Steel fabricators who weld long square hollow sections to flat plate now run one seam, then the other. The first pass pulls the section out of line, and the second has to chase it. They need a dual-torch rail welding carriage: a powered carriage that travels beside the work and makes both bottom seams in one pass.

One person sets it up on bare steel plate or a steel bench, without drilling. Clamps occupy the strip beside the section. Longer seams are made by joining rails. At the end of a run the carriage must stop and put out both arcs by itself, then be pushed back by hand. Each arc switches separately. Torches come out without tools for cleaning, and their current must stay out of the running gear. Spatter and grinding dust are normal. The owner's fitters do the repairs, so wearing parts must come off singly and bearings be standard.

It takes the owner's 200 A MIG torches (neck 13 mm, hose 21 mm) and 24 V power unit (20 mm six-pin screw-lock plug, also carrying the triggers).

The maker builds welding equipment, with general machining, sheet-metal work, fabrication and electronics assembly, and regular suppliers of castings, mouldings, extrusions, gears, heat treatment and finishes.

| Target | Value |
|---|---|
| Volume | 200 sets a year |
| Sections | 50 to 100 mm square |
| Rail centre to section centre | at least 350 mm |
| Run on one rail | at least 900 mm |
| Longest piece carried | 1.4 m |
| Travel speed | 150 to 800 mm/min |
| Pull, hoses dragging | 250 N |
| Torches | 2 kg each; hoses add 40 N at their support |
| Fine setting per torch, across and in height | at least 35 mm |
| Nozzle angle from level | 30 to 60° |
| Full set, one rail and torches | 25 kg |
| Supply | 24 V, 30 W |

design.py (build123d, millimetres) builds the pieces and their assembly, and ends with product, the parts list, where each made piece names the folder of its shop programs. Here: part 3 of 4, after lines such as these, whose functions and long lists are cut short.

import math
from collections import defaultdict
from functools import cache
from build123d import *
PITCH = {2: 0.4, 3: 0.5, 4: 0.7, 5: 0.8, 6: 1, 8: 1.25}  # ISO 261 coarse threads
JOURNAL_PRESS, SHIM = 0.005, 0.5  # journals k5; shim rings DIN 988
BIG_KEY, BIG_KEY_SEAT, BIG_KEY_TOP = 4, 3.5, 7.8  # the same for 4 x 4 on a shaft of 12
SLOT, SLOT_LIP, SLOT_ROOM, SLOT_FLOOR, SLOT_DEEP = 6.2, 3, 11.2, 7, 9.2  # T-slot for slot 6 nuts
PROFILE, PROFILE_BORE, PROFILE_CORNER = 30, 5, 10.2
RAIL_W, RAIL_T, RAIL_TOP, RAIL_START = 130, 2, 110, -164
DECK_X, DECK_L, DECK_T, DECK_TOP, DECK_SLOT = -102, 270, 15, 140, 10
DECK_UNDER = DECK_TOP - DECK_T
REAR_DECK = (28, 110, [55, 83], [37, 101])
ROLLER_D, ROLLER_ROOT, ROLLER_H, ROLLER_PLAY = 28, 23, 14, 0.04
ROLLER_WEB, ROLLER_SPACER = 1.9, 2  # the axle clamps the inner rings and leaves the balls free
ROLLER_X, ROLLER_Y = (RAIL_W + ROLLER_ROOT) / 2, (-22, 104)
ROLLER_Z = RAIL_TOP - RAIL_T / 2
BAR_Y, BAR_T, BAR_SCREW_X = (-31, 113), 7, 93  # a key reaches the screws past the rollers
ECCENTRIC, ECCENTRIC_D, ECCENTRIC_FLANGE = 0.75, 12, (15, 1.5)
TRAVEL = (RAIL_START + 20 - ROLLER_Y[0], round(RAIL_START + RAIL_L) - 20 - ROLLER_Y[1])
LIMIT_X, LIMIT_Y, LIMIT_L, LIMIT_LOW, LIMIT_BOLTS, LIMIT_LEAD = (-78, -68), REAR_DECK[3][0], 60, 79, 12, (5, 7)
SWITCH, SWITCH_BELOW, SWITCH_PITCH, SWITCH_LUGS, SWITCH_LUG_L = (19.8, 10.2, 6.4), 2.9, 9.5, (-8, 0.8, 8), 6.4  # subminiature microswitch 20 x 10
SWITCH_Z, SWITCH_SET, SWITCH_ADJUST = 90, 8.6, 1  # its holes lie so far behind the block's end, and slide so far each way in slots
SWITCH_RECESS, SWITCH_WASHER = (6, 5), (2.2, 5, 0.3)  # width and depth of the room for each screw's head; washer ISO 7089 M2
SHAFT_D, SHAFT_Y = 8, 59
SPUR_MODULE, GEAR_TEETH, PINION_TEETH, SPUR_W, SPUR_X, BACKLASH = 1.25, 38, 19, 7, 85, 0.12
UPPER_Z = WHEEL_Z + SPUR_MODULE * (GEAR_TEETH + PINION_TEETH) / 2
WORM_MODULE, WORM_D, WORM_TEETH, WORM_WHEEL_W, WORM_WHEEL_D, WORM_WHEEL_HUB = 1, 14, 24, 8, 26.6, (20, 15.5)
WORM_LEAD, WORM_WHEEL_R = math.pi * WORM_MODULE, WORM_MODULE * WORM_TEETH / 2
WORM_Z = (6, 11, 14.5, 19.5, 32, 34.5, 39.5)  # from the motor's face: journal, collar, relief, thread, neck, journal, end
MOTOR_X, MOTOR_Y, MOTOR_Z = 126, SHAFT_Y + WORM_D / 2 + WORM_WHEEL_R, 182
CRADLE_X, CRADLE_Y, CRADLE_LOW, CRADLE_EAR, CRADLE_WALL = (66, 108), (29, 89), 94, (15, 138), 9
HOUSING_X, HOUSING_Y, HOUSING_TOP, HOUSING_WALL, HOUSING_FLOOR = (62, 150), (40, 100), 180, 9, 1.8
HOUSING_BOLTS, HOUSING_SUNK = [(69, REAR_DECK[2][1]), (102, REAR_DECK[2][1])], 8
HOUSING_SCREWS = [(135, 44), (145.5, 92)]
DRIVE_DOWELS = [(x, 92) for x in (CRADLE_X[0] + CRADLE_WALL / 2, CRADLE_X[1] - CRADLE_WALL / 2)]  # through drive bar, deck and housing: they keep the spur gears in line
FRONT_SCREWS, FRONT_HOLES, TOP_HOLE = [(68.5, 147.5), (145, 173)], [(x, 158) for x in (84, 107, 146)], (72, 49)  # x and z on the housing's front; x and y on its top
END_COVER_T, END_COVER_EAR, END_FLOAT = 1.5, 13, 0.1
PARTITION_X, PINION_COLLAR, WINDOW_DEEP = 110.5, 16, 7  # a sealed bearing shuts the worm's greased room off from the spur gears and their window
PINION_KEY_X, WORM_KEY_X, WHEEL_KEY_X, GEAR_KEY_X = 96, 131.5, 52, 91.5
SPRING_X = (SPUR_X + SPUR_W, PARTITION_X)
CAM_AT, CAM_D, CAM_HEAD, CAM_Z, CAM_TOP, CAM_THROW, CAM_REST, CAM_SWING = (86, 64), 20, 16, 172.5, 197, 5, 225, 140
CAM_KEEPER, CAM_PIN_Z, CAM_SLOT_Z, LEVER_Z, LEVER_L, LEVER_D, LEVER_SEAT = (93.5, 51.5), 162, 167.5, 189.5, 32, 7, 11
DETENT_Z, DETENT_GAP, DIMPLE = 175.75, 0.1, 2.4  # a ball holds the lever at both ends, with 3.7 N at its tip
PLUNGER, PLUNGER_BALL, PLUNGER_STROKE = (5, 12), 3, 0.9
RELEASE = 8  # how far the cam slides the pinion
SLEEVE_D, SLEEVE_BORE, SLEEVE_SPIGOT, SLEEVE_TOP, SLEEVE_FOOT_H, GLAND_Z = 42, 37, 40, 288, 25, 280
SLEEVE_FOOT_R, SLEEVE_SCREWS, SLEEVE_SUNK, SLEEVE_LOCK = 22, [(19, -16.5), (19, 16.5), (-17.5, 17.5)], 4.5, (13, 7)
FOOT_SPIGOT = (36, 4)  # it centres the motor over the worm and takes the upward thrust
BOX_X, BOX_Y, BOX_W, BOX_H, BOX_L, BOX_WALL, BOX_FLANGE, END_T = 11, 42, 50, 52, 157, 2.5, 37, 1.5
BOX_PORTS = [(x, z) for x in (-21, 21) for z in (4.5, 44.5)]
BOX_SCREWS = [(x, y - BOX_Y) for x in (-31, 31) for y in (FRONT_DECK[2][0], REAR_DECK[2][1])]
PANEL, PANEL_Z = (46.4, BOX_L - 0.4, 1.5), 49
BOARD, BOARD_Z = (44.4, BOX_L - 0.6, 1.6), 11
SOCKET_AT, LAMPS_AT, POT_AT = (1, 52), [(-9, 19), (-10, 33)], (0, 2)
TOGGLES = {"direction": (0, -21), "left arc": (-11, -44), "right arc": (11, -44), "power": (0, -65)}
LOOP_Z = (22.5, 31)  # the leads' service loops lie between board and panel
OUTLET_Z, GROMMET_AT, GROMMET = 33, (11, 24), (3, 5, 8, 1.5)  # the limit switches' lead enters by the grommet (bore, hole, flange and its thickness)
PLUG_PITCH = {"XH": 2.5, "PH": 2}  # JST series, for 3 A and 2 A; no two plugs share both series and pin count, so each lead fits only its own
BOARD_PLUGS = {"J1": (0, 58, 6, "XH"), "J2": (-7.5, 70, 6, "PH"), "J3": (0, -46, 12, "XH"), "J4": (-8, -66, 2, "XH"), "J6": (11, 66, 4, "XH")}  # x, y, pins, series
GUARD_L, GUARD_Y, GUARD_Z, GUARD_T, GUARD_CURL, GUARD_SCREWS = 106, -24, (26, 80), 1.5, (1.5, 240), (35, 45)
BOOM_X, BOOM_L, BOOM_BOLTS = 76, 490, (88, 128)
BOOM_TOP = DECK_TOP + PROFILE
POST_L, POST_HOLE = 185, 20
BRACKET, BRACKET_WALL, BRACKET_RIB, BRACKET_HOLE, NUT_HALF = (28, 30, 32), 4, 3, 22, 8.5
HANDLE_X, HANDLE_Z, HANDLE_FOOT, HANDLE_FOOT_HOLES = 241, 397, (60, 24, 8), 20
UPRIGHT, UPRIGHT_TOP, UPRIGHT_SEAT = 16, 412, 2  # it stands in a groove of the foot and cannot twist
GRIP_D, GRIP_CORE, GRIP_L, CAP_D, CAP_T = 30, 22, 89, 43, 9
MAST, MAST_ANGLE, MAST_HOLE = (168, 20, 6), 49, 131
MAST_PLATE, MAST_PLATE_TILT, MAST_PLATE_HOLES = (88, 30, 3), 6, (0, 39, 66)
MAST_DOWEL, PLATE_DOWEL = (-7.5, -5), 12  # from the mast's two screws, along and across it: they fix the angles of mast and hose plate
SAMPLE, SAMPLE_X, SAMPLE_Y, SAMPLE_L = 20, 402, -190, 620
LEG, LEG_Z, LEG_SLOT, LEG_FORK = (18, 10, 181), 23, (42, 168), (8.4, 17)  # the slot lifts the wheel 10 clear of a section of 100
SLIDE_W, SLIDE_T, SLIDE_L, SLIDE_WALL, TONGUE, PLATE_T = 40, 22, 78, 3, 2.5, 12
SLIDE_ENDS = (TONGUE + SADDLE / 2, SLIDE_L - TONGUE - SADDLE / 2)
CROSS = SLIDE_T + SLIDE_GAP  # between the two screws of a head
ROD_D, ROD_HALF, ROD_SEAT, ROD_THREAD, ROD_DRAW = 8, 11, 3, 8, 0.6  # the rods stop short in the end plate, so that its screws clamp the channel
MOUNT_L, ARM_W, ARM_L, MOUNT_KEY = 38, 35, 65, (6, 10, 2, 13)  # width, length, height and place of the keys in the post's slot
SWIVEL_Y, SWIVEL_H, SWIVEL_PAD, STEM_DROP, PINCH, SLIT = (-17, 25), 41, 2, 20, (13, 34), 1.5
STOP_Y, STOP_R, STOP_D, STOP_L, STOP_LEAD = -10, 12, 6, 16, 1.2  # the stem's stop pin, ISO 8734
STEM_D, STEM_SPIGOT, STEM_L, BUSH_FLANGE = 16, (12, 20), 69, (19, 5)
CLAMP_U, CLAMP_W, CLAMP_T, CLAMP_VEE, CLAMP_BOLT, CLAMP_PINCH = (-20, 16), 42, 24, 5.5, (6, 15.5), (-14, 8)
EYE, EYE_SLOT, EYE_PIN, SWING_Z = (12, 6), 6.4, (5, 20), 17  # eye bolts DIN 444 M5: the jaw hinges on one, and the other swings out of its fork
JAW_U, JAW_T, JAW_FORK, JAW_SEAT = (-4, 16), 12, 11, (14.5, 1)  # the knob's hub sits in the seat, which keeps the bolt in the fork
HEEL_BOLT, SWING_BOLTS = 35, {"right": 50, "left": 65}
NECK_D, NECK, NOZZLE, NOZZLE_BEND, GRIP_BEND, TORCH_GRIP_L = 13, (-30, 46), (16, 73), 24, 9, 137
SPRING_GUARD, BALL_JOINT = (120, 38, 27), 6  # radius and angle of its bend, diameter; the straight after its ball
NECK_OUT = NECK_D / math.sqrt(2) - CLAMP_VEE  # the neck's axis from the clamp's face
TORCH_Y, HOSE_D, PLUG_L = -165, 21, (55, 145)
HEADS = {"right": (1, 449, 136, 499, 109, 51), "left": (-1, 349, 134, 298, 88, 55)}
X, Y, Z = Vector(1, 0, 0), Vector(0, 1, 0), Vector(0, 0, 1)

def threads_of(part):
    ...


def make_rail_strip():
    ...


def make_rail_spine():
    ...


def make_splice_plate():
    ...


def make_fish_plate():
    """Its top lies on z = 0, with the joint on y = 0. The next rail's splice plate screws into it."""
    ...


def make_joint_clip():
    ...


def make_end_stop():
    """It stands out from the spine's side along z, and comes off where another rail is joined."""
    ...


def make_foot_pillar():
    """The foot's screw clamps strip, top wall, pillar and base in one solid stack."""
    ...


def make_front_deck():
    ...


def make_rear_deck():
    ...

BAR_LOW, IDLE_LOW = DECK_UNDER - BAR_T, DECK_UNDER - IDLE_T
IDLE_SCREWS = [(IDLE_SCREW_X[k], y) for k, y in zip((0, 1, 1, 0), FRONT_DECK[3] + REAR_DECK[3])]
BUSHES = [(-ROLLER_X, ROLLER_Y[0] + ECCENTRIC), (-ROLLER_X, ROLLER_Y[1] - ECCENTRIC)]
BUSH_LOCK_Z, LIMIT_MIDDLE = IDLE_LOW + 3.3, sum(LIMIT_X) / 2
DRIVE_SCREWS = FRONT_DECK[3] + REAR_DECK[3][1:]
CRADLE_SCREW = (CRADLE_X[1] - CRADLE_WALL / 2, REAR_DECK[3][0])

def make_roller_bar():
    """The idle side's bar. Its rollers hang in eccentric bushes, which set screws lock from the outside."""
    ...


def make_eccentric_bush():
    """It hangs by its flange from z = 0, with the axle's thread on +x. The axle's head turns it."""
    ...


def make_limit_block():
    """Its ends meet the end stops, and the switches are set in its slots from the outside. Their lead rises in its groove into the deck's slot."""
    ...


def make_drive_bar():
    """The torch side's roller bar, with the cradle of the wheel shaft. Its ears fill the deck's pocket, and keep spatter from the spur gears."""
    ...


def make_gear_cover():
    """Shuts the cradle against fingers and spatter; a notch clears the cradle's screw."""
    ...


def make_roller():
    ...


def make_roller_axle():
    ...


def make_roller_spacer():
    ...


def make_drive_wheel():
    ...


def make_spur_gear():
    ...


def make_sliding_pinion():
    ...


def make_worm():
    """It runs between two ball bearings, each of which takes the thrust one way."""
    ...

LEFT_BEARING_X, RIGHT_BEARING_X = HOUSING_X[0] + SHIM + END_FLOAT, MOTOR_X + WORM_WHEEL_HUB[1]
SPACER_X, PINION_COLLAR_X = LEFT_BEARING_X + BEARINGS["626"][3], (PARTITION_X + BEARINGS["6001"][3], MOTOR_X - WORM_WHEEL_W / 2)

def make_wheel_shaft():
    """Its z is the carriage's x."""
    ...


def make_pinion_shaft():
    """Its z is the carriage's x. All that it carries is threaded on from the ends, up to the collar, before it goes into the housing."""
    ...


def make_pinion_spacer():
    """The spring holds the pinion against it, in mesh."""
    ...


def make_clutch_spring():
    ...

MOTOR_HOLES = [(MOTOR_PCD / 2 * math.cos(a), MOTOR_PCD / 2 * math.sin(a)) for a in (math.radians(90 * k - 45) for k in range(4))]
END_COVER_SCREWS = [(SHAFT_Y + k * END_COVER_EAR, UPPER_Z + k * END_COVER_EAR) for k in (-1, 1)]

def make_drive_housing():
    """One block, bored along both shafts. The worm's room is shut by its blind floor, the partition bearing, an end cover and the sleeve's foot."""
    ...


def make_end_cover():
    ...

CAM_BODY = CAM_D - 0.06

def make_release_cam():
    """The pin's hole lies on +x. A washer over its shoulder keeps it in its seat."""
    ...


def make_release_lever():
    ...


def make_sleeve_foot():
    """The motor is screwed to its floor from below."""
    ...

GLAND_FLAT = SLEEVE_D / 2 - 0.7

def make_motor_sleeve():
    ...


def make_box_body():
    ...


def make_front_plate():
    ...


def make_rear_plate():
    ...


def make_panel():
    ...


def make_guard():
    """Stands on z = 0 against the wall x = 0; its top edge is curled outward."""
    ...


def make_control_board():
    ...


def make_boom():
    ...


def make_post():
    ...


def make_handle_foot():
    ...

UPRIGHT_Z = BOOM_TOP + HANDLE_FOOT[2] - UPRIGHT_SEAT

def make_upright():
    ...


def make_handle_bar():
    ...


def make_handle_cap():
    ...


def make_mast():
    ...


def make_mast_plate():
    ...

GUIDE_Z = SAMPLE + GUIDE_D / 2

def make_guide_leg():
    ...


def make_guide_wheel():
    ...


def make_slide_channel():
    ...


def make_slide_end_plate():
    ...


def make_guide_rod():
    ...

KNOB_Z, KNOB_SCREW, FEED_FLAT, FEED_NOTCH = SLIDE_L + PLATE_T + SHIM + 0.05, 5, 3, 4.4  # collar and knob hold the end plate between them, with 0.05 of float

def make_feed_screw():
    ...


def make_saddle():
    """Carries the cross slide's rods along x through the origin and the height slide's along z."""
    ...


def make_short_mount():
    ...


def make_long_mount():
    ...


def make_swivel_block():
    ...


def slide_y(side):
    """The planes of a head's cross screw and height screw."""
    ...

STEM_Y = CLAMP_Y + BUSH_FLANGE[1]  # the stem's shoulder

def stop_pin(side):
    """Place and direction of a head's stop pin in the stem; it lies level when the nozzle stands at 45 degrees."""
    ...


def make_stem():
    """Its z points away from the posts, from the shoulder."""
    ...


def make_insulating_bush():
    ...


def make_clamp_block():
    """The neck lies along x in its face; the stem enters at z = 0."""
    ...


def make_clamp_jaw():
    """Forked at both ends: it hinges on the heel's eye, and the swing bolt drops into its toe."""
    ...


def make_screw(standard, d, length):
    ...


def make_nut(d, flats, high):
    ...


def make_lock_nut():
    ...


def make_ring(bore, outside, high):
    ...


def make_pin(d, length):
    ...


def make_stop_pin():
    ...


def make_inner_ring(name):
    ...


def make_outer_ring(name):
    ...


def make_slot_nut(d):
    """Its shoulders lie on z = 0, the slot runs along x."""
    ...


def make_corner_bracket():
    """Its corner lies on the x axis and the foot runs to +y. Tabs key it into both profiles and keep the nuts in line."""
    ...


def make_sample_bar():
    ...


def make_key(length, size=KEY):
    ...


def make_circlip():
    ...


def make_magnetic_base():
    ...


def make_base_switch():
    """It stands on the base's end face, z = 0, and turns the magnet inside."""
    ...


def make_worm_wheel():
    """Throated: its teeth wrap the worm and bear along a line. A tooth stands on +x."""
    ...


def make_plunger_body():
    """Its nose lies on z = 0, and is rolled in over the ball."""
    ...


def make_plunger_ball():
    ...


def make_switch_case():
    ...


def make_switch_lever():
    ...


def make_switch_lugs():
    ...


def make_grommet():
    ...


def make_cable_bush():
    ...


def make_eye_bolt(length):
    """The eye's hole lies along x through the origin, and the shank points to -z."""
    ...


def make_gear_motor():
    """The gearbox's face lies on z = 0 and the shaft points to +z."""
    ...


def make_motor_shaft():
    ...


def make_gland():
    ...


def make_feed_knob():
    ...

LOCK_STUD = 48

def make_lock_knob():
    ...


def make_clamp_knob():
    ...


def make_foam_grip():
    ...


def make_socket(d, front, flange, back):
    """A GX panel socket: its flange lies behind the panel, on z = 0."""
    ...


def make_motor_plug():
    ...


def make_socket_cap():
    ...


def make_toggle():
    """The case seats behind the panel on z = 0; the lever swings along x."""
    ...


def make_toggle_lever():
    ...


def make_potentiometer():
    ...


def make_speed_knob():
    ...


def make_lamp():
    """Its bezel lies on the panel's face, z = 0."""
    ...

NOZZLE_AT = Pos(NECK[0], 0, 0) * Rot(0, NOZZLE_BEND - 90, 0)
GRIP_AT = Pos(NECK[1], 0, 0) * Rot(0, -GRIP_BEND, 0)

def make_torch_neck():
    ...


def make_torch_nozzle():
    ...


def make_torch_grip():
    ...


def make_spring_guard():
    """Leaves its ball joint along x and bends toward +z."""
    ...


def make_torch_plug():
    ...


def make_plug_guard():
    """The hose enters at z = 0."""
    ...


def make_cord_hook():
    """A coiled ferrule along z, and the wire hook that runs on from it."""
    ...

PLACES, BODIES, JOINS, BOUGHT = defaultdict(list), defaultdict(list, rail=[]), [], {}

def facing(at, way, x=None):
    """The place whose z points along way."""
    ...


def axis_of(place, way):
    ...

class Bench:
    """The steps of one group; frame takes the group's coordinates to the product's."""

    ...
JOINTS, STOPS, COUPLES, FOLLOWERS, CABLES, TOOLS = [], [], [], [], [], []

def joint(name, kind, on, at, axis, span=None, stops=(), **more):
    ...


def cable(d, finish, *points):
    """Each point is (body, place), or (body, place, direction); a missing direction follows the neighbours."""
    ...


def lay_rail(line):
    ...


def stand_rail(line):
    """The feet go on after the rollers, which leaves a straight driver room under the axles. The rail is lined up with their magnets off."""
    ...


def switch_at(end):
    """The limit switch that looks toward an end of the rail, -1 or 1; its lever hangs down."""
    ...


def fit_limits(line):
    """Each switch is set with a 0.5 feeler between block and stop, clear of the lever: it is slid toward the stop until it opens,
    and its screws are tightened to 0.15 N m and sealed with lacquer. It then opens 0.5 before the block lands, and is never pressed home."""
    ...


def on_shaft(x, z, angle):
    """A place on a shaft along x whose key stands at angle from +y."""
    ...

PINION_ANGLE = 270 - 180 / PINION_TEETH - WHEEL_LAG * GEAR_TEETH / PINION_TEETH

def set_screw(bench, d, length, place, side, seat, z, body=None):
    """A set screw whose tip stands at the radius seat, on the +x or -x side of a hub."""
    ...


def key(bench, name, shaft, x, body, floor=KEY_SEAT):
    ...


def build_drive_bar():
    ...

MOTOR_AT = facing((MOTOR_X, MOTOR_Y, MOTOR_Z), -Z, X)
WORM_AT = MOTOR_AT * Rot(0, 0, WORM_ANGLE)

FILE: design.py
def build_pinion_shaft():
    """Built up in the open, each piece against a shoulder; the two outer bearings keep it together."""
    body, shaft_at = "pinion shaft", on_shaft(0, UPPER_Z, PINION_ANGLE)
    b, along = Bench(body), lambda x: shaft_at * Pos(0, 0, x)
    shaft = b.put("Pinion shaft", shaft_at)
    key(b, "Key 4x4x16", shaft_at, WORM_KEY_X, body, BIG_KEY_SEAT)
    b.put("Worm wheel", along(MOTOR_X), X)
    b.bearing("6001", along(RIGHT_BEARING_X), X, body, "travel", shaft)
    b.bearing("6001", along(PARTITION_X), -X, body, "travel", shaft, travel=60)
    key(b, "Key 2x2x20", shaft_at, PINION_KEY_X, body)
    b.put("Clutch spring", along(SPRING_X[0]), -X, 50)
    pinion = b.put("Sliding pinion", along(SPUR_X), -X, 40, "sliding pinion")
    spacer = b.put("Pinion spacer", along(SPACER_X), -X)
    b.bearing("626", along(LEFT_BEARING_X), -X, body, "travel", shaft)
    joint(body, "hinge", "travel", along(SPUR_X).position, X)
    joint("sliding pinion", "slide", body, along(SPUR_X).position, X, (0, RELEASE + 0.5), [(pinion, spacer)])
    COUPLES.append({"follows": body, "drive": "wheel shaft", "ratio": -GEAR_TEETH / PINION_TEETH, "between": [pinion, "Spur gear-1"]})
    return b


def fit_release(b):
    cam, at = Bench("release"), Pos(*CAM_AT, CAM_Z) * Rot(0, 0, CAM_REST)
    drum = cam.put("Release cam", at)
    pin = cam.put("Dowel 4x18", at * Pos(CAM_THROW, 0, CAM_PIN_Z - CAM_Z), -Z)
    cam.put("Release lever", facing((CAM_AT[0] - CAM_HEAD / 2, CAM_AT[1], LEVER_Z), -X), -X)
    cam.screws("ISO4026", 4, 4, [(*CAM_AT, LEVER_Z + LEVER_D / 2 - 0.02 + 4)], Z)
    JOINS.append([pin, drum, "press"])
    b.group("release", cam, Z, 30)
    b.put("Large washer M4", Pos(*CAM_KEEPER, HOUSING_TOP), Z)
    b.screws("ISO7045", 4, 6, [(*CAM_KEEPER, HOUSING_TOP + 1)], Z)
    nose = CAM_AT[0] - CAM_D / 2 - DETENT_GAP
    ball_x = CAM_AT[0] - CAM_BODY / 2 + DIMPLE / 2 - PLUNGER_BALL / math.sqrt(2)
    out = ball_x + PLUNGER_BALL / 2 - nose
    _, ball = b.unit([("Ball plunger", facing((nose, CAM_AT[1], DETENT_Z), X), None), ("Plunger ball", facing((nose + out - PLUNGER_STROKE, CAM_AT[1], DETENT_Z), X), "detent")], -X)
    joint("release", "hinge", "travel", at.position, Z, (0, CAM_SWING), [(pin, "Drive housing-1")] * 2, holds_by=[ball, drum])
    joint("detent", "slide", "travel", (ball_x, CAM_AT[1], DETENT_Z), -X, (out - PLUNGER_STROKE, out))
    FOLLOWERS.extend([{"joint": "sliding pinion", "between": ["Sliding pinion-1", pin], "toward": -1}, {"joint": "detent", "between": [ball, drum], "toward": -1}])


def build_drive():
    b, (left, right), (front, rear) = Bench("travel"), HOUSING_X, HOUSING_Y
    housing = b.put("Drive housing", Pos())
    b.bearing("688", Pos(MOTOR_X, MOTOR_Y, MOTOR_Z - WORM_Z[6]), Z, "worm", "travel", seat=housing, travel=45)
    b.group("pinion shaft", build_pinion_shaft(), X, right - left + 5)
    for x, out, shim in ((left, -X, "Shim ring 15x21"), (right, X, "Shim ring 22x30")):
        b.put(shim, facing((x, SHAFT_Y, UPPER_Z), -out), out)
        b.put("End cover", facing((x + min(0, out.X * END_COVER_T), SHAFT_Y, UPPER_Z), X, Y), out)
        b.screws("ISO7045", 3, 6, [Vector(x, *at) + out * END_COVER_T for at in END_COVER_SCREWS], out)
    spindle = Bench("worm")
    worm = spindle.put("Worm", WORM_AT)
    spindle.bearing("6802", WORM_AT * Pos(0, 0, WORM_Z[0]), Z, "worm", "travel", worm)
    b.group("worm", spindle, Z, 40, lead=WORM_LEAD, at=tuple(MOTOR_AT.position))
    fit_release(b)
    b.screws("ISO7045", 5, 8, [(MOTOR_X, rear, UPPER_Z)], Y)  # grease plug
    b.screws("ISO4762", 3, 5, [(x, front + 3, z) for x, z in FRONT_SCREWS], -Y)
    joint("worm", "hinge", "travel", MOTOR_AT.position, Z)
    COUPLES.append({"follows": "worm", "drive": "pinion shaft", "ratio": -WORM_TEETH, "between": [worm, "Worm wheel-1"]})
    return b


def fit_motor(b):
    top, (x, z) = Pos(MOTOR_X, MOTOR_Y, HOUSING_TOP), SLEEVE_LOCK
    motor = Bench("travel")
    motor.put("Sleeve foot", top)
    motor.unit([("Gear motor", MOTOR_AT, None), ("Gear motor shaft", WORM_AT, "worm")], Z, 45)
    motor.screws("ISO10642", 3, 10, [(top * Pos(*at, END_FLOAT - FOOT_SPIGOT[1] + 0.09)).position for at in MOTOR_HOLES], -Z)
    b.group("motor", motor, Z, 30)
    b.screws("ISO4762", 4, 25, [(top * Pos(*at, SLEEVE_FOOT_H - SLEEVE_SUNK)).position for at in SLEEVE_SCREWS], Z)
    cover = Bench("travel", top)
    cover.put("Motor sleeve", Pos())
    cover.put("Cable gland", facing((0, GLAND_FLAT, GLAND_Z - HOUSING_TOP), Y), Y)
    b.group("motor cover", cover, Z, 110)
    b.screws("ISO4026", 4, 6, [(top * Pos(x, -math.sqrt((SLEEVE_SPIGOT / 2 - 0.03) ** 2 - (x - 1.6) ** 2) - 6, z)).position], -Y)


BOX_AT = Pos(BOX_X, BOX_Y, DECK_TOP)


def build_box():
    """Board, panel and rear plate are plugged together on the bench, where every plug lies open; board and panel then slide into their grooves as one."""
    b, panel, rear = Bench("travel", BOX_AT), Bench("travel", BOX_AT * Pos(0, 0, PANEL_Z)), Bench("travel", BOX_AT * facing((0, BOX_L / 2, 0), Y, -X))
    face = PANEL[2]
    b.put("Box body", Pos())
    b.put("Guard", Pos(-BOX_W / 2, GUARD_Y, GUARD_Z[0]), -X)
    b.screws("ISO7045", 3, 8, [(-BOX_W / 2 - GUARD_T, GUARD_Y + y, GUARD_SCREWS[1]) for y in (-GUARD_SCREWS[0], GUARD_SCREWS[0])], -X)
    panel.put("Panel", Pos())
    socket = panel.put("Supply socket", Pos(*SOCKET_AT), -Z)
    panel.put("Supply socket nut", Pos(*SOCKET_AT, face), Z)
    JOINS.append([panel.put("Socket cap", Pos(*SOCKET_AT, 4) * Rot(0, 0, -35), Z), socket, "press"])
    for name, at in zip(("Power lamp", "Run lamp"), LAMPS_AT):
        panel.put(name, Pos(*at, face), Z)
        panel.put("Bush nut M6", facing(at, -Z), -Z)
    pot, shaft = panel.unit([("Potentiometer", Pos(*POT_AT), None), ("Potentiometer shaft", Pos(*POT_AT, -1.4), "speed")], -Z)
    panel.put("Bush nut M7", Pos(*POT_AT, face), Z)
    JOINS.append([panel.put("Speed knob", Pos(*POT_AT, 7.3), Z, body="speed"), shaft, "press"])
    joint("speed", "hinge", "travel", (panel.frame * Pos(*POT_AT)).position, -Z, (-150, 150), holds_by=[pot, shaft])
    for name, at in TOGGLES.items():
        swing = Rot(0, 0, 0 if name == "direction" else 90)
        pair = panel.unit([("Toggle switch", Pos(*at) * swing, None), ("Toggle lever", Pos(*at, 6.9), name)], -Z)
        panel.put("Bush nut M6", Pos(*at, face), Z)
        joint(name, "hinge", "travel", (panel.frame * Pos(*at, 6.9)).position, axis_of(swing, Y), (-12.5, 12.5), holds_by=pair)
    panel.put("Control board", Pos(0, 0, BOARD_Z - PANEL_Z), -Z)
    b.group("panel and board", panel, Y, BOX_L + 5)
    rear.put("Rear plate", Pos())
    rear.put("Motor socket", Pos(0, OUTLET_Z), -Z)
    rear.put("Motor socket nut", Pos(0, OUTLET_Z, END_T), Z)
    rear.put("Grommet", Pos(-GROMMET_AT[0], GROMMET_AT[1], END_T / 2), Z)
    b.group("rear plate", rear, Y, 20)
    b.put("Front plate", facing((0, -BOX_L / 2, 0), -Y, X), -Y)
    for end in (-1, 1):
        b.screws("ISO7045", 3, 8, [(x, end * (BOX_L / 2 + END_T), z) for x, z in BOX_PORTS], end * Y)
    b.put("Motor plug", facing((0, BOX_L / 2, OUTLET_Z), Y), Y)
    return b

def build_idle_bar():
    b = Bench("travel")
    b.put("Roller bar", Pos())
    b.put("Eccentric bush", [Pos(*at, DECK_UNDER) * Rot(0, 0, turned_to) for at, turned_to in zip(BUSHES, (-90, 90))], Z)
    b.screws("ISO4026", 4, 10, [(x - ECCENTRIC_D / 2 + 0.02 - 10, y, BUSH_LOCK_Z) for x, y in BUSHES], -X)
    return b


def build_carriage():
    b, reach = Bench("travel"), DECK_L + 20
    b.put("Front deck", Pos())
    deck = b.put("Rear deck", Pos(), Y)
    JOINS.extend([pin, deck, "press"] for pin in b.put("Dowel 4x30", [Pos(*at, BAR_LOW) for at in DRIVE_DOWELS], -Z))
    b.slot_nuts(5, [(*at, DECK_UNDER) for at in IDLE_SCREWS], -Z, -X, 60)
    b.slot_nuts(5, [(BAR_SCREW_X, y, DECK_UNDER) for y in DRIVE_SCREWS] + [(*CRADLE_SCREW, DECK_UNDER)], -Z, X, 100)
    b.slot_nuts(5, [(*at, DECK_TOP) for at in HOUSING_BOLTS], Z, X, reach)
    b.slot_nuts(6, [(x, 0, DECK_TOP) for x in BOOM_BOLTS], Z, X, reach)
    b.slot_nuts(4, [(BOX_X + x, BOX_Y + y, DECK_TOP) for x, y in BOX_SCREWS[::-1]], Z, -X, reach)
    b.group("idle bar", build_idle_bar(), -Z, 30)
    b.group("drive bar", build_drive_bar(), -Z, 40)
    b.screws("ISO10642", 5, 16, [(*at, IDLE_LOW + 0.1) for at in IDLE_SCREWS] + [(BAR_SCREW_X, y, BAR_LOW + 0.1) for y in DRIVE_SCREWS], -Z)
    b.screws("ISO4762", 5, 40, [(*CRADLE_SCREW, CRADLE_LOW)], -Z)
    b.group("drive", build_drive(), Z, 30)
    b.screws("ISO4762", 5, 40, [(*at, HOUSING_TOP - HOUSING_SUNK) for at in HOUSING_BOLTS], Z)
    b.screws("ISO4762", 4, 20, [(*at, DECK_UNDER) for at in HOUSING_SCREWS], -Z)
    fit_motor(b)
    b.group("control box", build_box(), Z, 30)
    b.screws("ISO7045", 4, 10, [(BOX_X + x, BOX_Y + y, DECK_TOP + BOX_WALL) for x, y in BOX_SCREWS], Z)
    return b


def fit_rollers(line):
    for k, (side, y) in enumerate((side, y) for side in (-1, 1) for y in ROLLER_Y):
        body, at = f"roller {k + 1}", Pos(side * ROLLER_X, y, ROLLER_Z)
        b = Bench(body, at)
        roller = b.put("Roller", Pos())
        b.bearing("626", Pos(0, 0, -ROLLER_H / 2), -Z, "travel", body, seat=roller)
        b.put("Roller spacer", Pos(0, 0, -ROLLER_SPACER / 2), Z, body="travel")
        b.bearing("626", Pos(0, 0, ROLLER_SPACER / 2), Z, "travel", body, seat=roller)
        line.group(body, b, side * X, 40)
        line.put("Roller axle", at * Pos(0, 0, -ROLLER_H / 2), -Z, 30, "travel")
        joint(body, "hinge", "travel", at.position, Z)
        COUPLES.append({"follows": body, "drive": "travel", "between": [roller, "Rail strip-1"], "friction": True})


MAST_AT = facing((HANDLE_X, -UPRIGHT / 2, HANDLE_Z), -Y, X) * Rot(0, 0, MAST_ANGLE)
LEG_Y, BOOM_Z = -PROFILE / 2 - LEG[1] / 2, DECK_TOP + PROFILE / 2


def fit_boom(line):
    body = "travel"
    line.put("Boom", facing((BOOM_X, 0, BOOM_Z), X, Y), Z, body=body)
    line.screws("ISO4762", 6, 30, [(x, 0, BOOM_TOP - SLOT_DEEP) for x in BOOM_BOLTS], Z, body)
    screws = [(HANDLE_X + x, 0) for x in (-HANDLE_FOOT_HOLES, HANDLE_FOOT_HOLES)]
    line.slot_nuts(6, [(*at, BOOM_TOP) for at in screws], Z, X, BOOM_L, body)
    stand = Bench(body)
    upright = stand.put("Upright", Pos(HANDLE_X, 0, UPRIGHT_Z))
    JOINS.append([stand.put("Dowel 4x18", MAST_AT * Pos(*MAST_DOWEL, MAST[2] - 18.5), -Y), upright, "press"])
    stand.put("Handle foot", Pos(HANDLE_X, 0, BOOM_TOP), -Z)
    stand.screws("ISO10642", 6, 20, [(HANDLE_X, 0, BOOM_TOP + 0.08)], -Z)
    line.group("upright", stand, Z, 20)
    line.screws("ISO4762", 6, 16, [(*at, BOOM_TOP + HANDLE_FOOT[2]) for at in screws], Z, body)
    grip_at = MAST_AT * Pos(0, 0, MAST[2])
    mast = Bench(body, MAST_AT)
    blade = mast.put("Mast", Pos())
    JOINS.append([mast.put("Dowel 5x10", Pos(MAST_HOLE + PLATE_DOWEL, 0, MAST[2] + MAST_PLATE[2] - 10.1), Z), blade, "press"])
    line.group("mast", mast, -Y, 30)
    line.put("Handle bar", grip_at, -Y, body=body)
    line.screws("ISO7380", 8, 35, [(HANDLE_X, UPRIGHT / 2, HANDLE_Z)], Y, body)
    JOINS.append([line.put("Foam grip", grip_at, -Y, GRIP_L + 5, body), "Handle bar-1", "glue"])
    line.screws("ISO4026", 8, 20, [(grip_at * Pos(0, 0, GRIP_L + CAP_T - 2)).position], -Y, body)
    line.put("Handle cap", grip_at * Pos(0, 0, GRIP_L), -Y, body=body)
    top = MAST_AT * Pos(MAST_HOLE, 0, MAST[2]) * Rot(0, 0, MAST_PLATE_TILT - MAST_ANGLE)
    line.put("Mast plate", top, -Y, body=body)
    line.screws("ISO7380", 6, 16, [top.position - Y * MAST_PLATE[2]], -Y, body)
    line.put("Lock nut M6", facing(top.position + Y * MAST[2], Y), Y, body=body)
    leg = Bench("guide leg")
    JOINS.append([leg.put("Guide leg", Pos(SAMPLE_X, LEG_Y, LEG_Z)), "Dowel 4x24-1", "press"])
    leg.put("Guide wheel", facing((SAMPLE_X, LEG_Y, GUIDE_Z), X), -Z, body="guide wheel")
    leg.put("Dowel 4x24", facing((SAMPLE_X - LEG[0] / 2, LEG_Y, GUIDE_Z), X), X)
    line.slot_nuts(6, [(SAMPLE_X, -PROFILE / 2, BOOM_Z)], -Y, X, BOOM_L, body)
    line.group("guide leg", leg, -Y, 20)
    front = LEG_Y - LEG[1] / 2
    washer = line.put("Washer M6", facing((SAMPLE_X, front, BOOM_Z), -Y), -Y, body=body)
    bolt = line.screws("ISO4762", 6, 20, [(SAMPLE_X, front - 1.6, BOOM_Z)], -Y, body)[0]
    joint("guide leg", "slide", body, (SAMPLE_X, LEG_Y, BOOM_Z), Z, (0, BOOM_Z - LEG_Z - LEG_SLOT[0] + 0.3), [("Guide wheel-1", "Sample bar-1"), ("Guide leg-1", bolt)], holds_by=[washer, "Guide leg-1"])
    joint("guide wheel", "hinge", "guide leg", (SAMPLE_X, LEG_Y, GUIDE_Z), X)


def build_slide(b, at, name, body, saddle):
    """Channel, screw, end plate and knob over two rods that already stand in their block and pass the saddle."""
    way, turning = axis_of(at, Z), f"{name} screw"
    b.put("Slide channel", at, way, SLIDE_L + 5, body)
    screw = b.put("Feed screw", at, way, 65, turning)
    plate = b.put("Slide end plate", at, way, 35, body)
    b.screws("ISO10642", 5, 20, [(at * Pos(x, 0, SLIDE_L + PLATE_T - 0.1)).position for x in (-ROD_HALF, ROD_HALF)], way, body)
    b.put("Shim ring 8x14", at * Pos(0, 0, SLIDE_L + PLATE_T), way, 20, body)
    b.put("Feed knob", at * Pos(0, 0, KNOB_Z), way, 20, turning)
    set_screw(b, 4, 6, at, 1, FEED_FLAT, KNOB_Z + KNOB_SCREW, turning)
    joint(turning, "hinge", body, (b.frame * at * Pos(0, 0, SLIDE_L)).position, axis_of(b.frame, way))
    COUPLES.append({"follows": turning, "drive": name, "ratio": (360 if body == name else -360) / PITCH[8], "between": [screw, saddle]})
    return plate


def fit_head(line, hand):
    side, post_x, cross_z, saddle_x, foot_z, slope = HEADS[hand]
    carrier, post, cross, height, angle = (f"{hand} {what}" for what in ("position", "post", "cross", "height", "angle"))
    cross_y, height_y = slide_y(side)
    frame = Pos(post_x, cross_y, cross_z) * Rot(0, 0, 90 - 90 * side)
    s, z0 = abs(saddle_x - post_x), foot_z - cross_z
    level, upright = facing((MOUNT_L / 2, 0, 0), X, -Z), Pos(s, -CROSS, z0) * Rot(0, 0, 180)
    b = Bench(post, frame)
    mount = b.put("Short mount" if side > 0 else "Long mount", level)
    b.put("Guide rod", [level * Pos(x, 0, 0) for x in (-ROD_HALF, ROD_HALF)], X, 20)
    saddle = b.put("Saddle", Pos(s, 0, 0), X, SLIDE_L + 10, cross)
    cross_plate = build_slide(b, level, cross, post, saddle)
    foot = Bench(height, frame)
    swivel = foot.put("Swivel block", upright)
    foot.put("Guide rod", [upright * Pos(x, 0, 0) for x in (-ROD_HALF, ROD_HALF)], Z, 20)
    b.group(f"{hand} swivel", foot, -Z, SLIDE_L + 10)
    height_plate = build_slide(b, upright, height, height, saddle)
    b.put("Lock knob", upright * facing((-SLIDE_W / 2, PINCH[0], -PINCH[1]), -X), X, LOCK_STUD + 5, height)
    post_y = -PROFILE
    b.frame = Pos()
    upright_post = b.put("Post", Pos(post_x, post_y, cross_z - POST_HOLE), Y, 10)
    post_bolt = b.screws("ISO4762", 6, 30, [(post_x, post_y + PROFILE / 2 - SLOT_DEEP, cross_z)], Y)[0]
    stem_z = foot_z - STEM_DROP
    stem_at = facing((saddle_x, STEM_Y, stem_z), -Y, X) * Rot(0, 0, side * slope)
    clamp_at = stem_at * Pos(0, 0, BUSH_FLANGE[1])
    stem = b.put("Stem", stem_at, -Y, STEM_L + 5, angle)
    at, way = stop_pin(side)
    pin = b.put("Stop pin", stem_at * facing(at + way * (STOP_R - STOP_L), way), axis_of(stem_at, way), 25, angle)
    bush = b.put("Insulating bush", stem_at, -Y, body=angle)
    clamp = b.put("Clamp block", clamp_at, -Y, body=angle)
    JOINS.extend([[pin, stem, "press"], [bush, stem, "glue"], [clamp, bush, "clamp"]])  # the bush is set in epoxy
    b.screws("ISO4762", 5, 30, [(clamp_at * Pos(CLAMP_PINCH[0], CLAMP_W / 2 - 5, CLAMP_PINCH[1])).position], axis_of(clamp_at, Y), angle)
    (u, n), jaw_at, along = CLAMP_BOLT, clamp_at * Pos(0, 0, CLAMP_T + 2 * NECK_OUT), axis_of(clamp_at, X)
    b.put(f"Eye bolt M5x{HEEL_BOLT}", jaw_at * Pos(u, -n, JAW_T / 2), -Y, 30, angle)
    b.put(f"Eye bolt M5x{SWING_BOLTS[hand]}", clamp_at * Pos(u, n, SWING_Z) * Rot(180, 0, 0), -Y, 30, angle)
    JOINS.append([b.put("Dowel 5x20", clamp_at * facing((CLAMP_U[1], n, SWING_Z), -X), along, 22, angle), clamp, "press"])

    top_nut = line.slot_nuts(6, [(post_x, 0, BOOM_TOP)], Z, X, BOOM_L, carrier)[0]
    bracket = line.put("Corner bracket", Pos(post_x, -PROFILE / 2, BOOM_TOP), Z, body=carrier)
    line.screws("ISO4762", 6, 12, [(post_x, 0, BOOM_TOP + BRACKET_WALL)], Z, carrier)
    line.group(f"{hand} head", b, -Y, 30)
    post_nut = line.slot_nuts(6, [(post_x, -PROFILE / 2, BOOM_TOP + BRACKET_HOLE)], Y, Z, POST_L, carrier)[0]
    line.screws("ISO4762", 6, 12, [(post_x, BRACKET_WALL - PROFILE / 2, BOOM_TOP + BRACKET_HOLE)], Y, carrier)

    a = math.radians(slope)
    torch_at = facing((saddle_x, TORCH_Y, stem_z), (-side * math.sin(a), 0, math.cos(a)), (side * math.cos(a), 0, math.sin(a))) * Pos(-1 if side > 0 else 1, 0, 0)
    guard_at = torch_at * GRIP_AT * Pos(TORCH_GRIP_L, 0, 0) * Rot(0 if side > 0 else 20, 0, 0) * Rot(0, -12 if side > 0 else -22, 0)
    neck, nozzle, *_ = line.unit([("Torch neck", torch_at, angle), ("Torch nozzle", torch_at * NOZZLE_AT, angle), ("Torch grip", torch_at * GRIP_AT, angle), ("Torch spring guard", guard_at, angle)], -Y, 60)
    jaw = line.put("Clamp jaw", jaw_at, -Y, 50, angle)
    JOINS.append([line.put("Dowel 5x20", jaw_at * facing((JAW_U[1], -n, JAW_T / 2), -X), along, 22, angle), jaw, "press"])
    line.put("Clamp knob", jaw_at * Pos(u, n, JAW_T - JAW_SEAT[1]), -Y, 45, angle)
    JOINS.append([neck, clamp, "clamp"])

    low, high = SLIDE_ENDS
    lift = BOOM_TOP + BRACKET_HOLE - NUT_HALF - cross_z - 5  # until the head of the post's bolt meets the nut
    clear, nozzle_slope = {post: lift}, slope - NOZZLE_BEND
    gap = abs(post_x - SAMPLE_X) - (PROFILE + LEG[0]) / 2
    if side > 0:
        joint(carrier, "slide", "travel", (post_x, 0, BOOM_TOP), X, (-gap, BOOM_X + BOOM_L - post_x - PROFILE / 2), [(upright_post, "Guide leg-1")], holds_by=[top_nut, "Boom-1"], comes_out=True, after=clear)
    else:
        joint(carrier, "slide", "travel", (post_x, 0, BOOM_TOP), X, (HANDLE_X + (HANDLE_FOOT[0] + BRACKET[0]) / 2 - post_x, gap), [(bracket, "Handle foot-1"), (upright_post, "Guide leg-1")], holds_by=[top_nut, "Boom-1"], after=clear)
    joint(post, "slide", carrier, (post_x, -PROFILE / 2, BOOM_TOP + BRACKET_HOLE), Z, (0, lift), [None, (post_bolt, post_nut)], holds_by=[bracket, upright_post])  # downward only the nozzle on the work ends it
    joint(cross, "slide", post, (saddle_x, cross_y, cross_z), side * X, (low - s + MOUNT_L / 2, high - s + MOUNT_L / 2), [(saddle, mount), (saddle, cross_plate)], after=clear)
    joint(height, "slide", cross, (saddle_x, height_y, cross_z), Z, (-z0 - high, -z0 - low), [(height_plate, saddle), (swivel, saddle)], after=clear)
    joint(angle, "hinge", height, (saddle_x, height_y, stem_z), -side * Y, (-nozzle_slope, 90 - nozzle_slope), [(pin, swivel)] * 2, holds_by=[swivel, stem], after=clear)
    TOOLS.append({"on": nozzle, "at": tuple((torch_at * NOZZLE_AT * Pos(0, 0, NOZZLE[1])).position), "payload_kg": 2})

    r, bend, _ = SPRING_GUARD
    mouth = guard_at * Pos(BALL_JOINT, 0, r) * Rot(0, -bend, 0) * Pos(0, 0, -r)
    plug_at, route = PLUGS[hand], HOSES[hand]
    plug_at = Pos(0, 0, -(plug_at * make_torch_plug()).bounding_box().min.Z) * plug_at  # it rests on the floor
    line.unit([("Black torch plug" if side > 0 else "Red torch plug", plug_at, "travel"), ("Plug guard", plug_at, "travel")], Z)
    cable(HOSE_D, "#1c1b1f rubber", (angle, (mouth * Pos(-4, 0, 0)).position, axis_of(mouth, X)), *[("travel", q) for q in route], ("travel", (plug_at * Pos(0, 0, 6)).position, axis_of(plug_at, Z)))


HOSES = {"right": [(489, -108, 436), (388, -55, 521), (365, -14, 534), (334, 88, 510), (304, 172, 438), (275, 253, 331), (256, 345, 200)],
         "left": [(287, -110, 420), (331, -64, 512), (339, -13, 533), (326, 80, 462), (308, 161, 331), (284, 225, 182)]}
PLUGS = {"right": facing((260, 362, 100), (27, -118, -85)), "left": facing((248, 273, 74), (-76, 72, -47))}
TRIGGER_LOOP = [(206, 305, 43), (203, 294, 36), (209, 282, 28), (224, 272, 34), (236, 282, 58)]  # the trigger lead hangs out of the red plug
CORD = [(351, 6, 554), (348, -2, 554), (349, -10, 553), (351, -19, 553), (363, -16, 549), (376, -13, 545), (380, -17, 532), (374, -22, 520), (366, -22, 505), (364, -20, 490), (362, -11, 481), (359, -2, 491), (355, -2, 515), (352, -3, 533), (341, -6, 544), (331, -14, 545), (325, -19, 533), (331, -28, 543), (343, -27, 546), (352, -24, 532), (357, -22, 512), (358, -20, 492)]


def wire_up():
    box = lambda x, y, z: (BOX_AT * Pos(x, y, z)).position
    lug = lambda at, dx, dy, drop: ("travel", box(at[0] + dx, at[1] + dy, PANEL_Z - drop), Z)

    def pad(plug, pin):
        x, y, pins, series = BOARD_PLUGS[plug]
        return ("travel", box(x + PLUG_PITCH[series] * (pin - (pins + 1) / 2), y, BOARD_Z + BOARD[2]), Z)

    def looped(d, finish, start, end, way, reach):
        """A lead with a service loop, so that the panel can be turned aside from the board."""
        level = lambda at, z: Vector(at.X, at.Y, DECK_TOP + z)
        (low, high), a, b = LOOP_Z, start[1], end[1]
        cable(d, finish, start, ("travel", level(a + way * 6, low), way), ("travel", level((a + b) / 2 + way * reach, (low + high) / 2), Z), ("travel", level(b + way * 5, high), -way), end)

    for k, colour in enumerate(("red", "black", "white", "white", "green", "green")):
        a = math.radians(180 + 60 * k)
        looped(1.4, f"{colour} plastic", pad("J1", k + 1), lug(SOCKET_AT, 5 * math.cos(a), 5 * math.sin(a), 11.5), -X, 14)
        cable(1.2, f"{colour} plastic", pad("J2", k + 1), ("travel", pad("J2", k + 1)[1] + Vector(2, -6, 14)), ("travel", box(3 * math.cos(a), BOX_L / 2 - 9.5, OUTLET_Z + 3 * math.sin(a)), Y))
    for pin, y in ((1, 0), (2, 4.7)):
        looped(1.4, "red plastic", pad("J4", pin), lug(TOGGLES["power"], 0, y, 13.9), X, 20)
    ends = [(1, TOGGLES["left arc"], 0, 4.7), (2, TOGGLES["left arc"], 0, 0), (12, TOGGLES["right arc"], 0, 4.7), (11, TOGGLES["right arc"], 0, 0)]
    for pin, at, dx, dy in ends + [(pin, TOGGLES["direction"], x, 0) for pin, x in ((8, -4.7), (9, 0), (10, 4.7))]:
        looped(1, "blue plastic", pad("J3", pin), lug(at, dx, dy, 13.9), Y, 28)
    for pin, x in ((5, -5), (6, 0), (7, 5)):
        looped(1, "blue plastic", pad("J3", pin), lug(POT_AT, x, -15, 3.75), Y, 32)
    for pin, at in zip((4, 3), LAMPS_AT):
        start, end = pad("J3", pin), lug(at, 1.3, 0, 13.5)
        cable(1, "blue plastic", start, ("travel", (start[1].X / 2 + end[1].X / 2, start[1].Y / 2 + end[1].Y / 2, DECK_TOP + 27)), end)
    (near, far), down = LAMPS_AT, -Z  # both lamps return through the potentiometer's ground lug, so that each crimp takes one wire
    cable(1, "black plastic", (*lug(far, -1.3, 0, 13.5)[:2], down), ("travel", box(near[0] - 2, (near[1] + far[1]) / 2, PANEL_Z - 21)), lug(near, -1.3, 0, 13.5))
    cable(1, "black plastic", (*lug(near, -1.3, 0, 13.5)[:2], down), ("travel", box(-4, POT_AT[1] + 3, PANEL_Z - 19)), lug(POT_AT, 5, -13, 3.75))

    # The limit switches' four-core lead rises into the deck's slot, drops out of it again under the box, and passes behind the deck
    fork, inside, slot_z = Vector(LIMIT_MIDDLE, LIMIT_Y, SWITCH_Z + 16), box(GROMMET_AT[0], BOX_L / 2 - 5, GROMMET_AT[1]), DECK_UNDER + 6.5
    cable(2.6, "black rubber", ("travel", fork, Z), ("travel", (LIMIT_MIDDLE, LIMIT_Y, DECK_UNDER - 1), Z), ("travel", (LIMIT_MIDDLE + 8, LIMIT_Y, slot_z), X), ("travel", (-25, LIMIT_Y, slot_z), X), ("travel", (5, LIMIT_Y, DECK_UNDER - 2.5), X),
          ("travel", (inside.X, LIMIT_Y + 20, DECK_UNDER - 2.5), Y), ("travel", (inside.X, REAR_DECK[1] + 2, DECK_UNDER - 2.5), Y), ("travel", inside + Vector(0, 20, -14), Z), ("travel", inside + Y * 9, -Y), ("travel", inside, -Y))
    for pin, (end, x) in enumerate(((end, x) for end in (-1, 1) for x in SWITCH_LUGS[::2]), 1):  # common and normally closed
        cable(0.8, "yellow plastic", ("travel", (switch_at(end) * Pos(x, -SWITCH_BELOW - SWITCH_LUG_L, SWITCH[2] / 2)).position, -end * Y), ("travel", (LIMIT_X[1] + 1, LIMIT_Y + end, SWITCH_Z - x + 4)), ("travel", fork, Z))
        cable(0.8, "yellow plastic", pad("J6", pin), ("travel", inside, Y))

    plug, gland = box(0, BOX_L / 2 + 26, OUTLET_Z), Vector(MOTOR_X, MOTOR_Y + GLAND_FLAT, GLAND_Z)
    cable(4.8, "black rubber", ("travel", plug, Y), ("travel", plug + Y * 8, Y), ("travel", (42, 162, 173)), ("travel", (84, 149, 206)), ("travel", (120, 145, 252)), ("travel", gland + Y * 27, -Y), ("travel", gland, -Y), ("travel", gland - Y * 5, -Y), ("travel", gland - Y * 12 - Z * 2, -Y))
    cable(3, "black rubber", *[("travel", q) for q in TRIGGER_LOOP])
    cable(5, "#1a2f8f rubber", *[("travel", q) for q in CORD])


def lay_out():
    line = Bench("rail")
    lay_rail(line)
    joint("travel", "slide", "rail", (0, SHAFT_Y, RAIL_TOP), Y, TRAVEL, [("Limit block-1", "End stop-1"), ("Limit block-1", "End stop-2")])
    line.group("carriage", build_carriage(), Z, 40)
    fit_rollers(line)
    fit_limits(line)
    stand_rail(line)
    fit_boom(line)
    fit_head(line, "left")
    fit_head(line, "right")
    line.put("Cord hook", facing((349, -14, 553), (-0.08, 1, 0.05), X), Z, body="travel")
    wire_up()
    return line.steps


def made(part, folder, material, finish):
    threads = threads_of(part)
    return {"folder": folder, "material": material, "finish": finish, **({"threads": threads} if threads else {})}


def unit(name, material, finish, grams, *threads, **more):
    return {"bought": name, "material": material, "finish": finish, "grams": grams, **({"threads": list(threads)} if threads else {}), **more}


if __name__ == "__main__":
    order = lay_out()
    assembly = Compound(children=[
        *[place * make_rail_strip() for place in PLACES["Rail strip"]],  # Rail strip
        *[place * make_rail_spine() for place in PLACES["Rail spine"]],  # Rail spine
        *[place * make_splice_plate() for place in PLACES["Splice plate"]],  # Splice plate
        *[place * make_fish_plate() for place in PLACES["Fish plate"]],  # Fish plate
        *[place * make_joint_clip() for place in PLACES["Joint clip"]],  # Joint clip
        *[place * make_end_stop() for place in PLACES["End stop"]],  # End stop
        *[place * make_foot_pillar() for place in PLACES["Foot pillar"]],  # Foot pillar
        *[place * make_front_deck() for place in PLACES["Front deck"]],  # Front deck
        *[place * make_rear_deck() for place in PLACES["Rear deck"]],  # Rear deck
        *[place * make_roller_bar() for place in PLACES["Roller bar"]],  # Roller bar
        *[place * make_eccentric_bush() for place in PLACES["Eccentric bush"]],  # Eccentric bush
        *[place * make_limit_block() for place in PLACES["Limit block"]],  # Limit block
        *[place * make_drive_bar() for place in PLACES["Drive bar"]],  # Drive bar
        *[place * make_gear_cover() for place in PLACES["Gear cover"]],  # Gear cover
        *[place * make_roller() for place in PLACES["Roller"]],  # Roller
        *[place * make_roller_axle() for place in PLACES["Roller axle"]],  # Roller axle
        *[place * make_roller_spacer() for place in PLACES["Roller spacer"]],  # Roller spacer
        *[place * make_drive_wheel() for place in PLACES["Drive wheel"]],  # Drive wheel
        *[place * make_spur_gear() for place in PLACES["Spur gear"]],  # Spur gear
        *[place * make_sliding_pinion() for place in PLACES["Sliding pinion"]],  # Sliding pinion
        *[place * make_worm() for place in PLACES["Worm"]],  # Worm
        *[place * make_wheel_shaft() for place in PLACES["Wheel shaft"]],  # Wheel shaft
        *[place * make_pinion_shaft() for place in PLACES["Pinion shaft"]],  # Pinion shaft
        *[place * make_pinion_spacer() for place in PLACES["Pinion spacer"]],  # Pinion spacer
        *[place * make_clutch_spring() for place in PLACES["Clutch spring"]],  # Clutch spring
        *[place * make_drive_housing() for place in PLACES["Drive housing"]],  # Drive housing
        *[place * make_end_cover() for place in PLACES["End cover"]],  # End cover
        *[place * make_release_cam() for place in PLACES["Release cam"]],  # Release cam
        *[place * make_release_lever() for place in PLACES["Release lever"]],  # Release lever
        *[place * make_sleeve_foot() for place in PLACES["Sleeve foot"]],  # Sleeve foot
        *[place * make_motor_sleeve() for place in PLACES["Motor sleeve"]],  # Motor sleeve
        *[place * make_box_body() for place in PLACES["Box body"]],  # Box body
        *[place * make_front_plate() for place in PLACES["Front plate"]],  # Front plate
        *[place * make_rear_plate() for place in PLACES["Rear plate"]],  # Rear plate
        *[place * make_panel() for place in PLACES["Panel"]],  # Panel
        *[place * make_guard() for place in PLACES["Guard"]],  # Guard
        *[place * make_control_board() for place in PLACES["Control board"]],  # Control board
        *[place * make_boom() for place in PLACES["Boom"]],  # Boom
        *[place * make_post() for place in PLACES["Post"]],  # Post
        *[place * make_handle_foot() for place in PLACES["Handle foot"]],  # Handle foot
        *[place * make_upright() for place in PLACES["Upright"]],  # Upright
        *[place * make_handle_bar() for place in PLACES["Handle bar"]],  # Handle bar
        *[place * make_handle_cap() for place in PLACES["Handle cap"]],  # Handle cap
        *[place * make_mast() for place in PLACES["Mast"]],  # Mast
        *[place * make_mast_plate() for place in PLACES["Mast plate"]],  # Mast plate
        *[place * make_guide_leg() for place in PLACES["Guide leg"]],  # Guide leg
        *[place * make_guide_wheel() for place in PLACES["Guide wheel"]],  # Guide wheel
        *[place * make_slide_channel() for place in PLACES["Slide channel"]],  # Slide channel
        *[place * make_slide_end_plate() for place in PLACES["Slide end plate"]],  # Slide end plate
        *[place * make_guide_rod() for place in PLACES["Guide rod"]],  # Guide rod
        *[place * make_feed_screw() for place in PLACES["Feed screw"]],  # Feed screw
        *[place * make_saddle() for place in PLACES["Saddle"]],  # Saddle
        *[place * make_short_mount() for place in PLACES["Short mount"]],  # Short mount
        *[place * make_long_mount() for place in PLACES["Long mount"]],  # Long mount
        *[place * make_swivel_block() for place in PLACES["Swivel block"]],  # Swivel block
        *[place * make_stem() for place in PLACES["Stem"]],  # Stem
        *[place * make_insulating_bush() for place in PLACES["Insulating bush"]],  # Insulating bush
        *[place * make_clamp_block() for place in PLACES["Clamp block"]],  # Clamp block
        *[place * make_clamp_jaw() for place in PLACES["Clamp jaw"]],  # Clamp jaw
        *[place * make_magnetic_base() for place in PLACES["Magnetic base"]],  # Magnetic base
        *[place * make_base_switch() for place in PLACES["Magnetic base switch"]],  # Magnetic base switch
        *[place * make_worm_wheel() for place in PLACES["Worm wheel"]],  # Worm wheel
        *[place * make_nut(2, 4, 1.6) for place in PLACES["Nut M2"]],  # Nut M2
        *[place * make_nut(5, 8, 4.7) for place in PLACES["Nut M5"]],  # Nut M5
        *[place * make_lock_nut() for place in PLACES["Lock nut M6"]],  # Lock nut M6
        *[place * make_ring(*SWITCH_WASHER) for place in PLACES["Washer M2"]],  # Washer M2
        *[place * make_ring(6.4, 12, 1.6) for place in PLACES["Washer M6"]],  # Washer M6
        *[place * make_ring(4.3, 12, 1) for place in PLACES["Large washer M4"]],  # Large washer M4
        *[place * make_ring(8.06, 14, SHIM) for place in PLACES["Shim ring 8x14"]],  # Shim ring 8x14
        *[place * make_ring(15.06, 21, SHIM) for place in PLACES["Shim ring 15x21"]],  # Shim ring 15x21
        *[place * make_ring(22.06, 30, SHIM) for place in PLACES["Shim ring 22x30"]],  # Shim ring 22x30
        *[place * make_slot_nut(4) for place in PLACES["Slot nut M4"]],  # Slot nut M4
        *[place * make_slot_nut(5) for place in PLACES["Slot nut M5"]],  # Slot nut M5
        *[place * make_slot_nut(6) for place in PLACES["Slot nut M6"]],  # Slot nut M6
        *[place * make_pin(4, 18) for place in PLACES["Dowel 4x18"]],  # Dowel 4x18
        *[place * make_pin(4, 24) for place in PLACES["Dowel 4x24"]],  # Dowel 4x24
        *[place * make_pin(4, 30) for place in PLACES["Dowel 4x30"]],  # Dowel 4x30
        *[place * make_pin(5, 10) for place in PLACES["Dowel 5x10"]],  # Dowel 5x10
        *[place * make_pin(5, 20) for place in PLACES["Dowel 5x20"]],  # Dowel 5x20
        *[place * make_stop_pin() for place in PLACES["Stop pin"]],  # Stop pin
        *[place * make_eye_bolt(35) for place in PLACES["Eye bolt M5x35"]],  # Eye bolt M5x35
        *[place * make_eye_bolt(50) for place in PLACES["Eye bolt M5x50"]],  # Eye bolt M5x50
        *[place * make_eye_bolt(65) for place in PLACES["Eye bolt M5x65"]],  # Eye bolt M5x65
        *[place * make_key(10) for place in PLACES["Key 2x2x10"]],  # Key 2x2x10
        *[place * make_key(20) for place in PLACES["Key 2x2x20"]],  # Key 2x2x20
        *[place * make_key(16, BIG_KEY) for place in PLACES["Key 4x4x16"]],  # Key 4x4x16
        *[place * make_circlip() for place in PLACES["Circlip"]],  # Circlip
        *[place * make_inner_ring("626") for place in PLACES["Bearing 626 inner ring"]],  # Bearing 626 inner ring
        *[place * make_outer_ring("626") for place in PLACES["Bearing 626 outer ring"]],  # Bearing 626 outer ring
        *[place * make_inner_ring("688") for place in PLACES["Bearing 688 inner ring"]],  # Bearing 688 inner ring
        *[place * make_outer_ring("688") for place in PLACES["Bearing 688 outer ring"]],  # Bearing 688 outer ring
        *[place * make_inner_ring("F688") for place in PLACES["Bearing F688 inner ring"]],  # Bearing F688 inner ring
        *[place * make_outer_ring("F688") for place in PLACES["Bearing F688 outer ring"]],  # Bearing F688 outer ring
        *[place * make_inner_ring("6001") for place in PLACES["Bearing 6001 inner ring"]],  # Bearing 6001 inner ring
        *[place * make_outer_ring("6001") for place in PLACES["Bearing 6001 outer ring"]],  # Bearing 6001 outer ring
        *[place * make_inner_ring("6802") for place in PLACES["Bearing 6802 inner ring"]],  # Bearing 6802 inner ring
        *[place * make_outer_ring("6802") for place in PLACES["Bearing 6802 outer ring"]],  # Bearing 6802 outer ring
        *[place * make_gear_motor() for place in PLACES["Gear motor"]],  # Gear motor
        *[place * make_motor_shaft() for place in PLACES["Gear motor shaft"]],  # Gear motor shaft
        *[place * make_plunger_body() for place in PLACES["Ball plunger"]],  # Ball plunger
        *[place * make_plunger_ball() for place in PLACES["Plunger ball"]],  # Plunger ball
        *[place * make_switch_case() for place in PLACES["Limit switch"]],  # Limit switch
        *[place * make_switch_lugs() for place in PLACES["Limit switch lugs"]],  # Limit switch lugs
        *[place * make_switch_lever() for place in PLACES["Limit switch lever"]],  # Limit switch lever
        *[place * make_grommet() for place in PLACES["Grommet"]],  # Grommet

        *[place * make_cable_bush() for place in PLACES["Cable bush"]],  # Cable bush
        *[place * make_gland() for place in PLACES["Cable gland"]],  # Cable gland
        *[place * make_socket(20, 13, 24, 8.5) for place in PLACES["Supply socket"]],  # Supply socket
        *[place * make_nut(20, 23, 2) for place in PLACES["Supply socket nut"]],  # Supply socket nut
        *[place * make_socket_cap() for place in PLACES["Socket cap"]],  # Socket cap
        *[place * make_socket(12, 9.5, 15, 6.5) for place in PLACES["Motor socket"]],  # Motor socket
        *[place * make_nut(12, 14, 2) for place in PLACES["Motor socket nut"]],  # Motor socket nut
        *[place * make_motor_plug() for place in PLACES["Motor plug"]],  # Motor plug
        *[place * make_toggle() for place in PLACES["Toggle switch"]],  # Toggle switch
        *[place * make_toggle_lever() for place in PLACES["Toggle lever"]],  # Toggle lever
        *[place * make_nut(6, 8, 2) for place in PLACES["Bush nut M6"]],  # Bush nut M6
        *[place * make_nut(7, 10, 2) for place in PLACES["Bush nut M7"]],  # Bush nut M7
        *[place * make_potentiometer() for place in PLACES["Potentiometer"]],  # Potentiometer
        *[place * make_pin(6, 16.4) for place in PLACES["Potentiometer shaft"]],  # Potentiometer shaft
        *[place * make_speed_knob() for place in PLACES["Speed knob"]],  # Speed knob
        *[place * make_lamp() for place in PLACES["Power lamp"]],  # Power lamp
        *[place * make_lamp() for place in PLACES["Run lamp"]],  # Run lamp
        *[place * make_foam_grip() for place in PLACES["Foam grip"]],  # Foam grip
        *[place * make_feed_knob() for place in PLACES["Feed knob"]],  # Feed knob
        *[place * make_lock_knob() for place in PLACES["Lock knob"]],  # Lock knob
        *[place * make_clamp_knob() for place in PLACES["Clamp knob"]],  # Clamp knob
        *[place * make_torch_neck() for place in PLACES["Torch neck"]],  # Torch neck
        *[place * make_torch_nozzle() for place in PLACES["Torch nozzle"]],  # Torch nozzle
        *[place * make_torch_grip() for place in PLACES["Torch grip"]],  # Torch grip
        *[place * make_spring_guard() for place in PLACES["Torch spring guard"]],  # Torch spring guard
        *[place * make_torch_plug() for place in PLACES["Red torch plug"]],  # Red torch plug
        *[place * make_torch_plug() for place in PLACES["Black torch plug"]],  # Black torch plug
        *[place * make_plug_guard() for place in PLACES["Plug guard"]],  # Plug guard
        *[place * make_corner_bracket() for place in PLACES["Corner bracket"]],  # Corner bracket
        *[place * make_sample_bar() for place in PLACES["Sample bar"]],  # Sample bar
        *[place * make_cord_hook() for place in PLACES["Cord hook"]],  # Cord hook
        *[place * make_screw("ISO7380", 6, 16) for place in PLACES["Button screw M6x16"]],  # Button screw M6x16
        *[place * make_screw("ISO7380", 8, 35) for place in PLACES["Button screw M8x35"]],  # Button screw M8x35
        *[place * make_screw("ISO7380", 8, 65) for place in PLACES["Button screw M8x65"]],  # Button screw M8x65
        *[place * make_screw("ISO4762", 2, 16) for place in PLACES["Cap screw M2x16"]],  # Cap screw M2x16
        *[place * make_screw("ISO4762", 3, 5) for place in PLACES["Cap screw M3x5"]],  # Cap screw M3x5
        *[place * make_screw("ISO4762", 4, 20) for place in PLACES["Cap screw M4x20"]],  # Cap screw M4x20
        *[place * make_screw("ISO4762", 4, 25) for place in PLACES["Cap screw M4x25"]],  # Cap screw M4x25
        *[place * make_screw("ISO4762", 4, 35) for place in PLACES["Cap screw M4x35"]],  # Cap screw M4x35
        *[place * make_screw("ISO4762", 5, 30) for place in PLACES["Cap screw M5x30"]],  # Cap screw M5x30
        *[place * make_screw("ISO4762", 5, 40) for place in PLACES["Cap screw M5x40"]],  # Cap screw M5x40
        *[place * make_screw("ISO4762", 5, 45) for place in PLACES["Cap screw M5x45"]],  # Cap screw M5x45
        *[place * make_screw("ISO4762", 6, 12) for place in PLACES["Cap screw M6x12"]],  # Cap screw M6x12
        *[place * make_screw("ISO4762", 6, 16) for place in PLACES["Cap screw M6x16"]],  # Cap screw M6x16
        *[place * make_screw("ISO4762", 6, 20) for place in PLACES["Cap screw M6x20"]],  # Cap screw M6x20
        *[place * make_screw("ISO4762", 6, 30) for place in PLACES["Cap screw M6x30"]],  # Cap screw M6x30
        *[place * make_screw("ISO10642", 3, 10) for place in PLACES["Countersunk screw M3x10"]],  # Countersunk screw M3x10
        *[place * make_screw("ISO10642", 5, 16) for place in PLACES["Countersunk screw M5x16"]],  # Countersunk screw M5x16
        *[place * make_screw("ISO10642", 5, 20) for place in PLACES["Countersunk screw M5x20"]],  # Countersunk screw M5x20
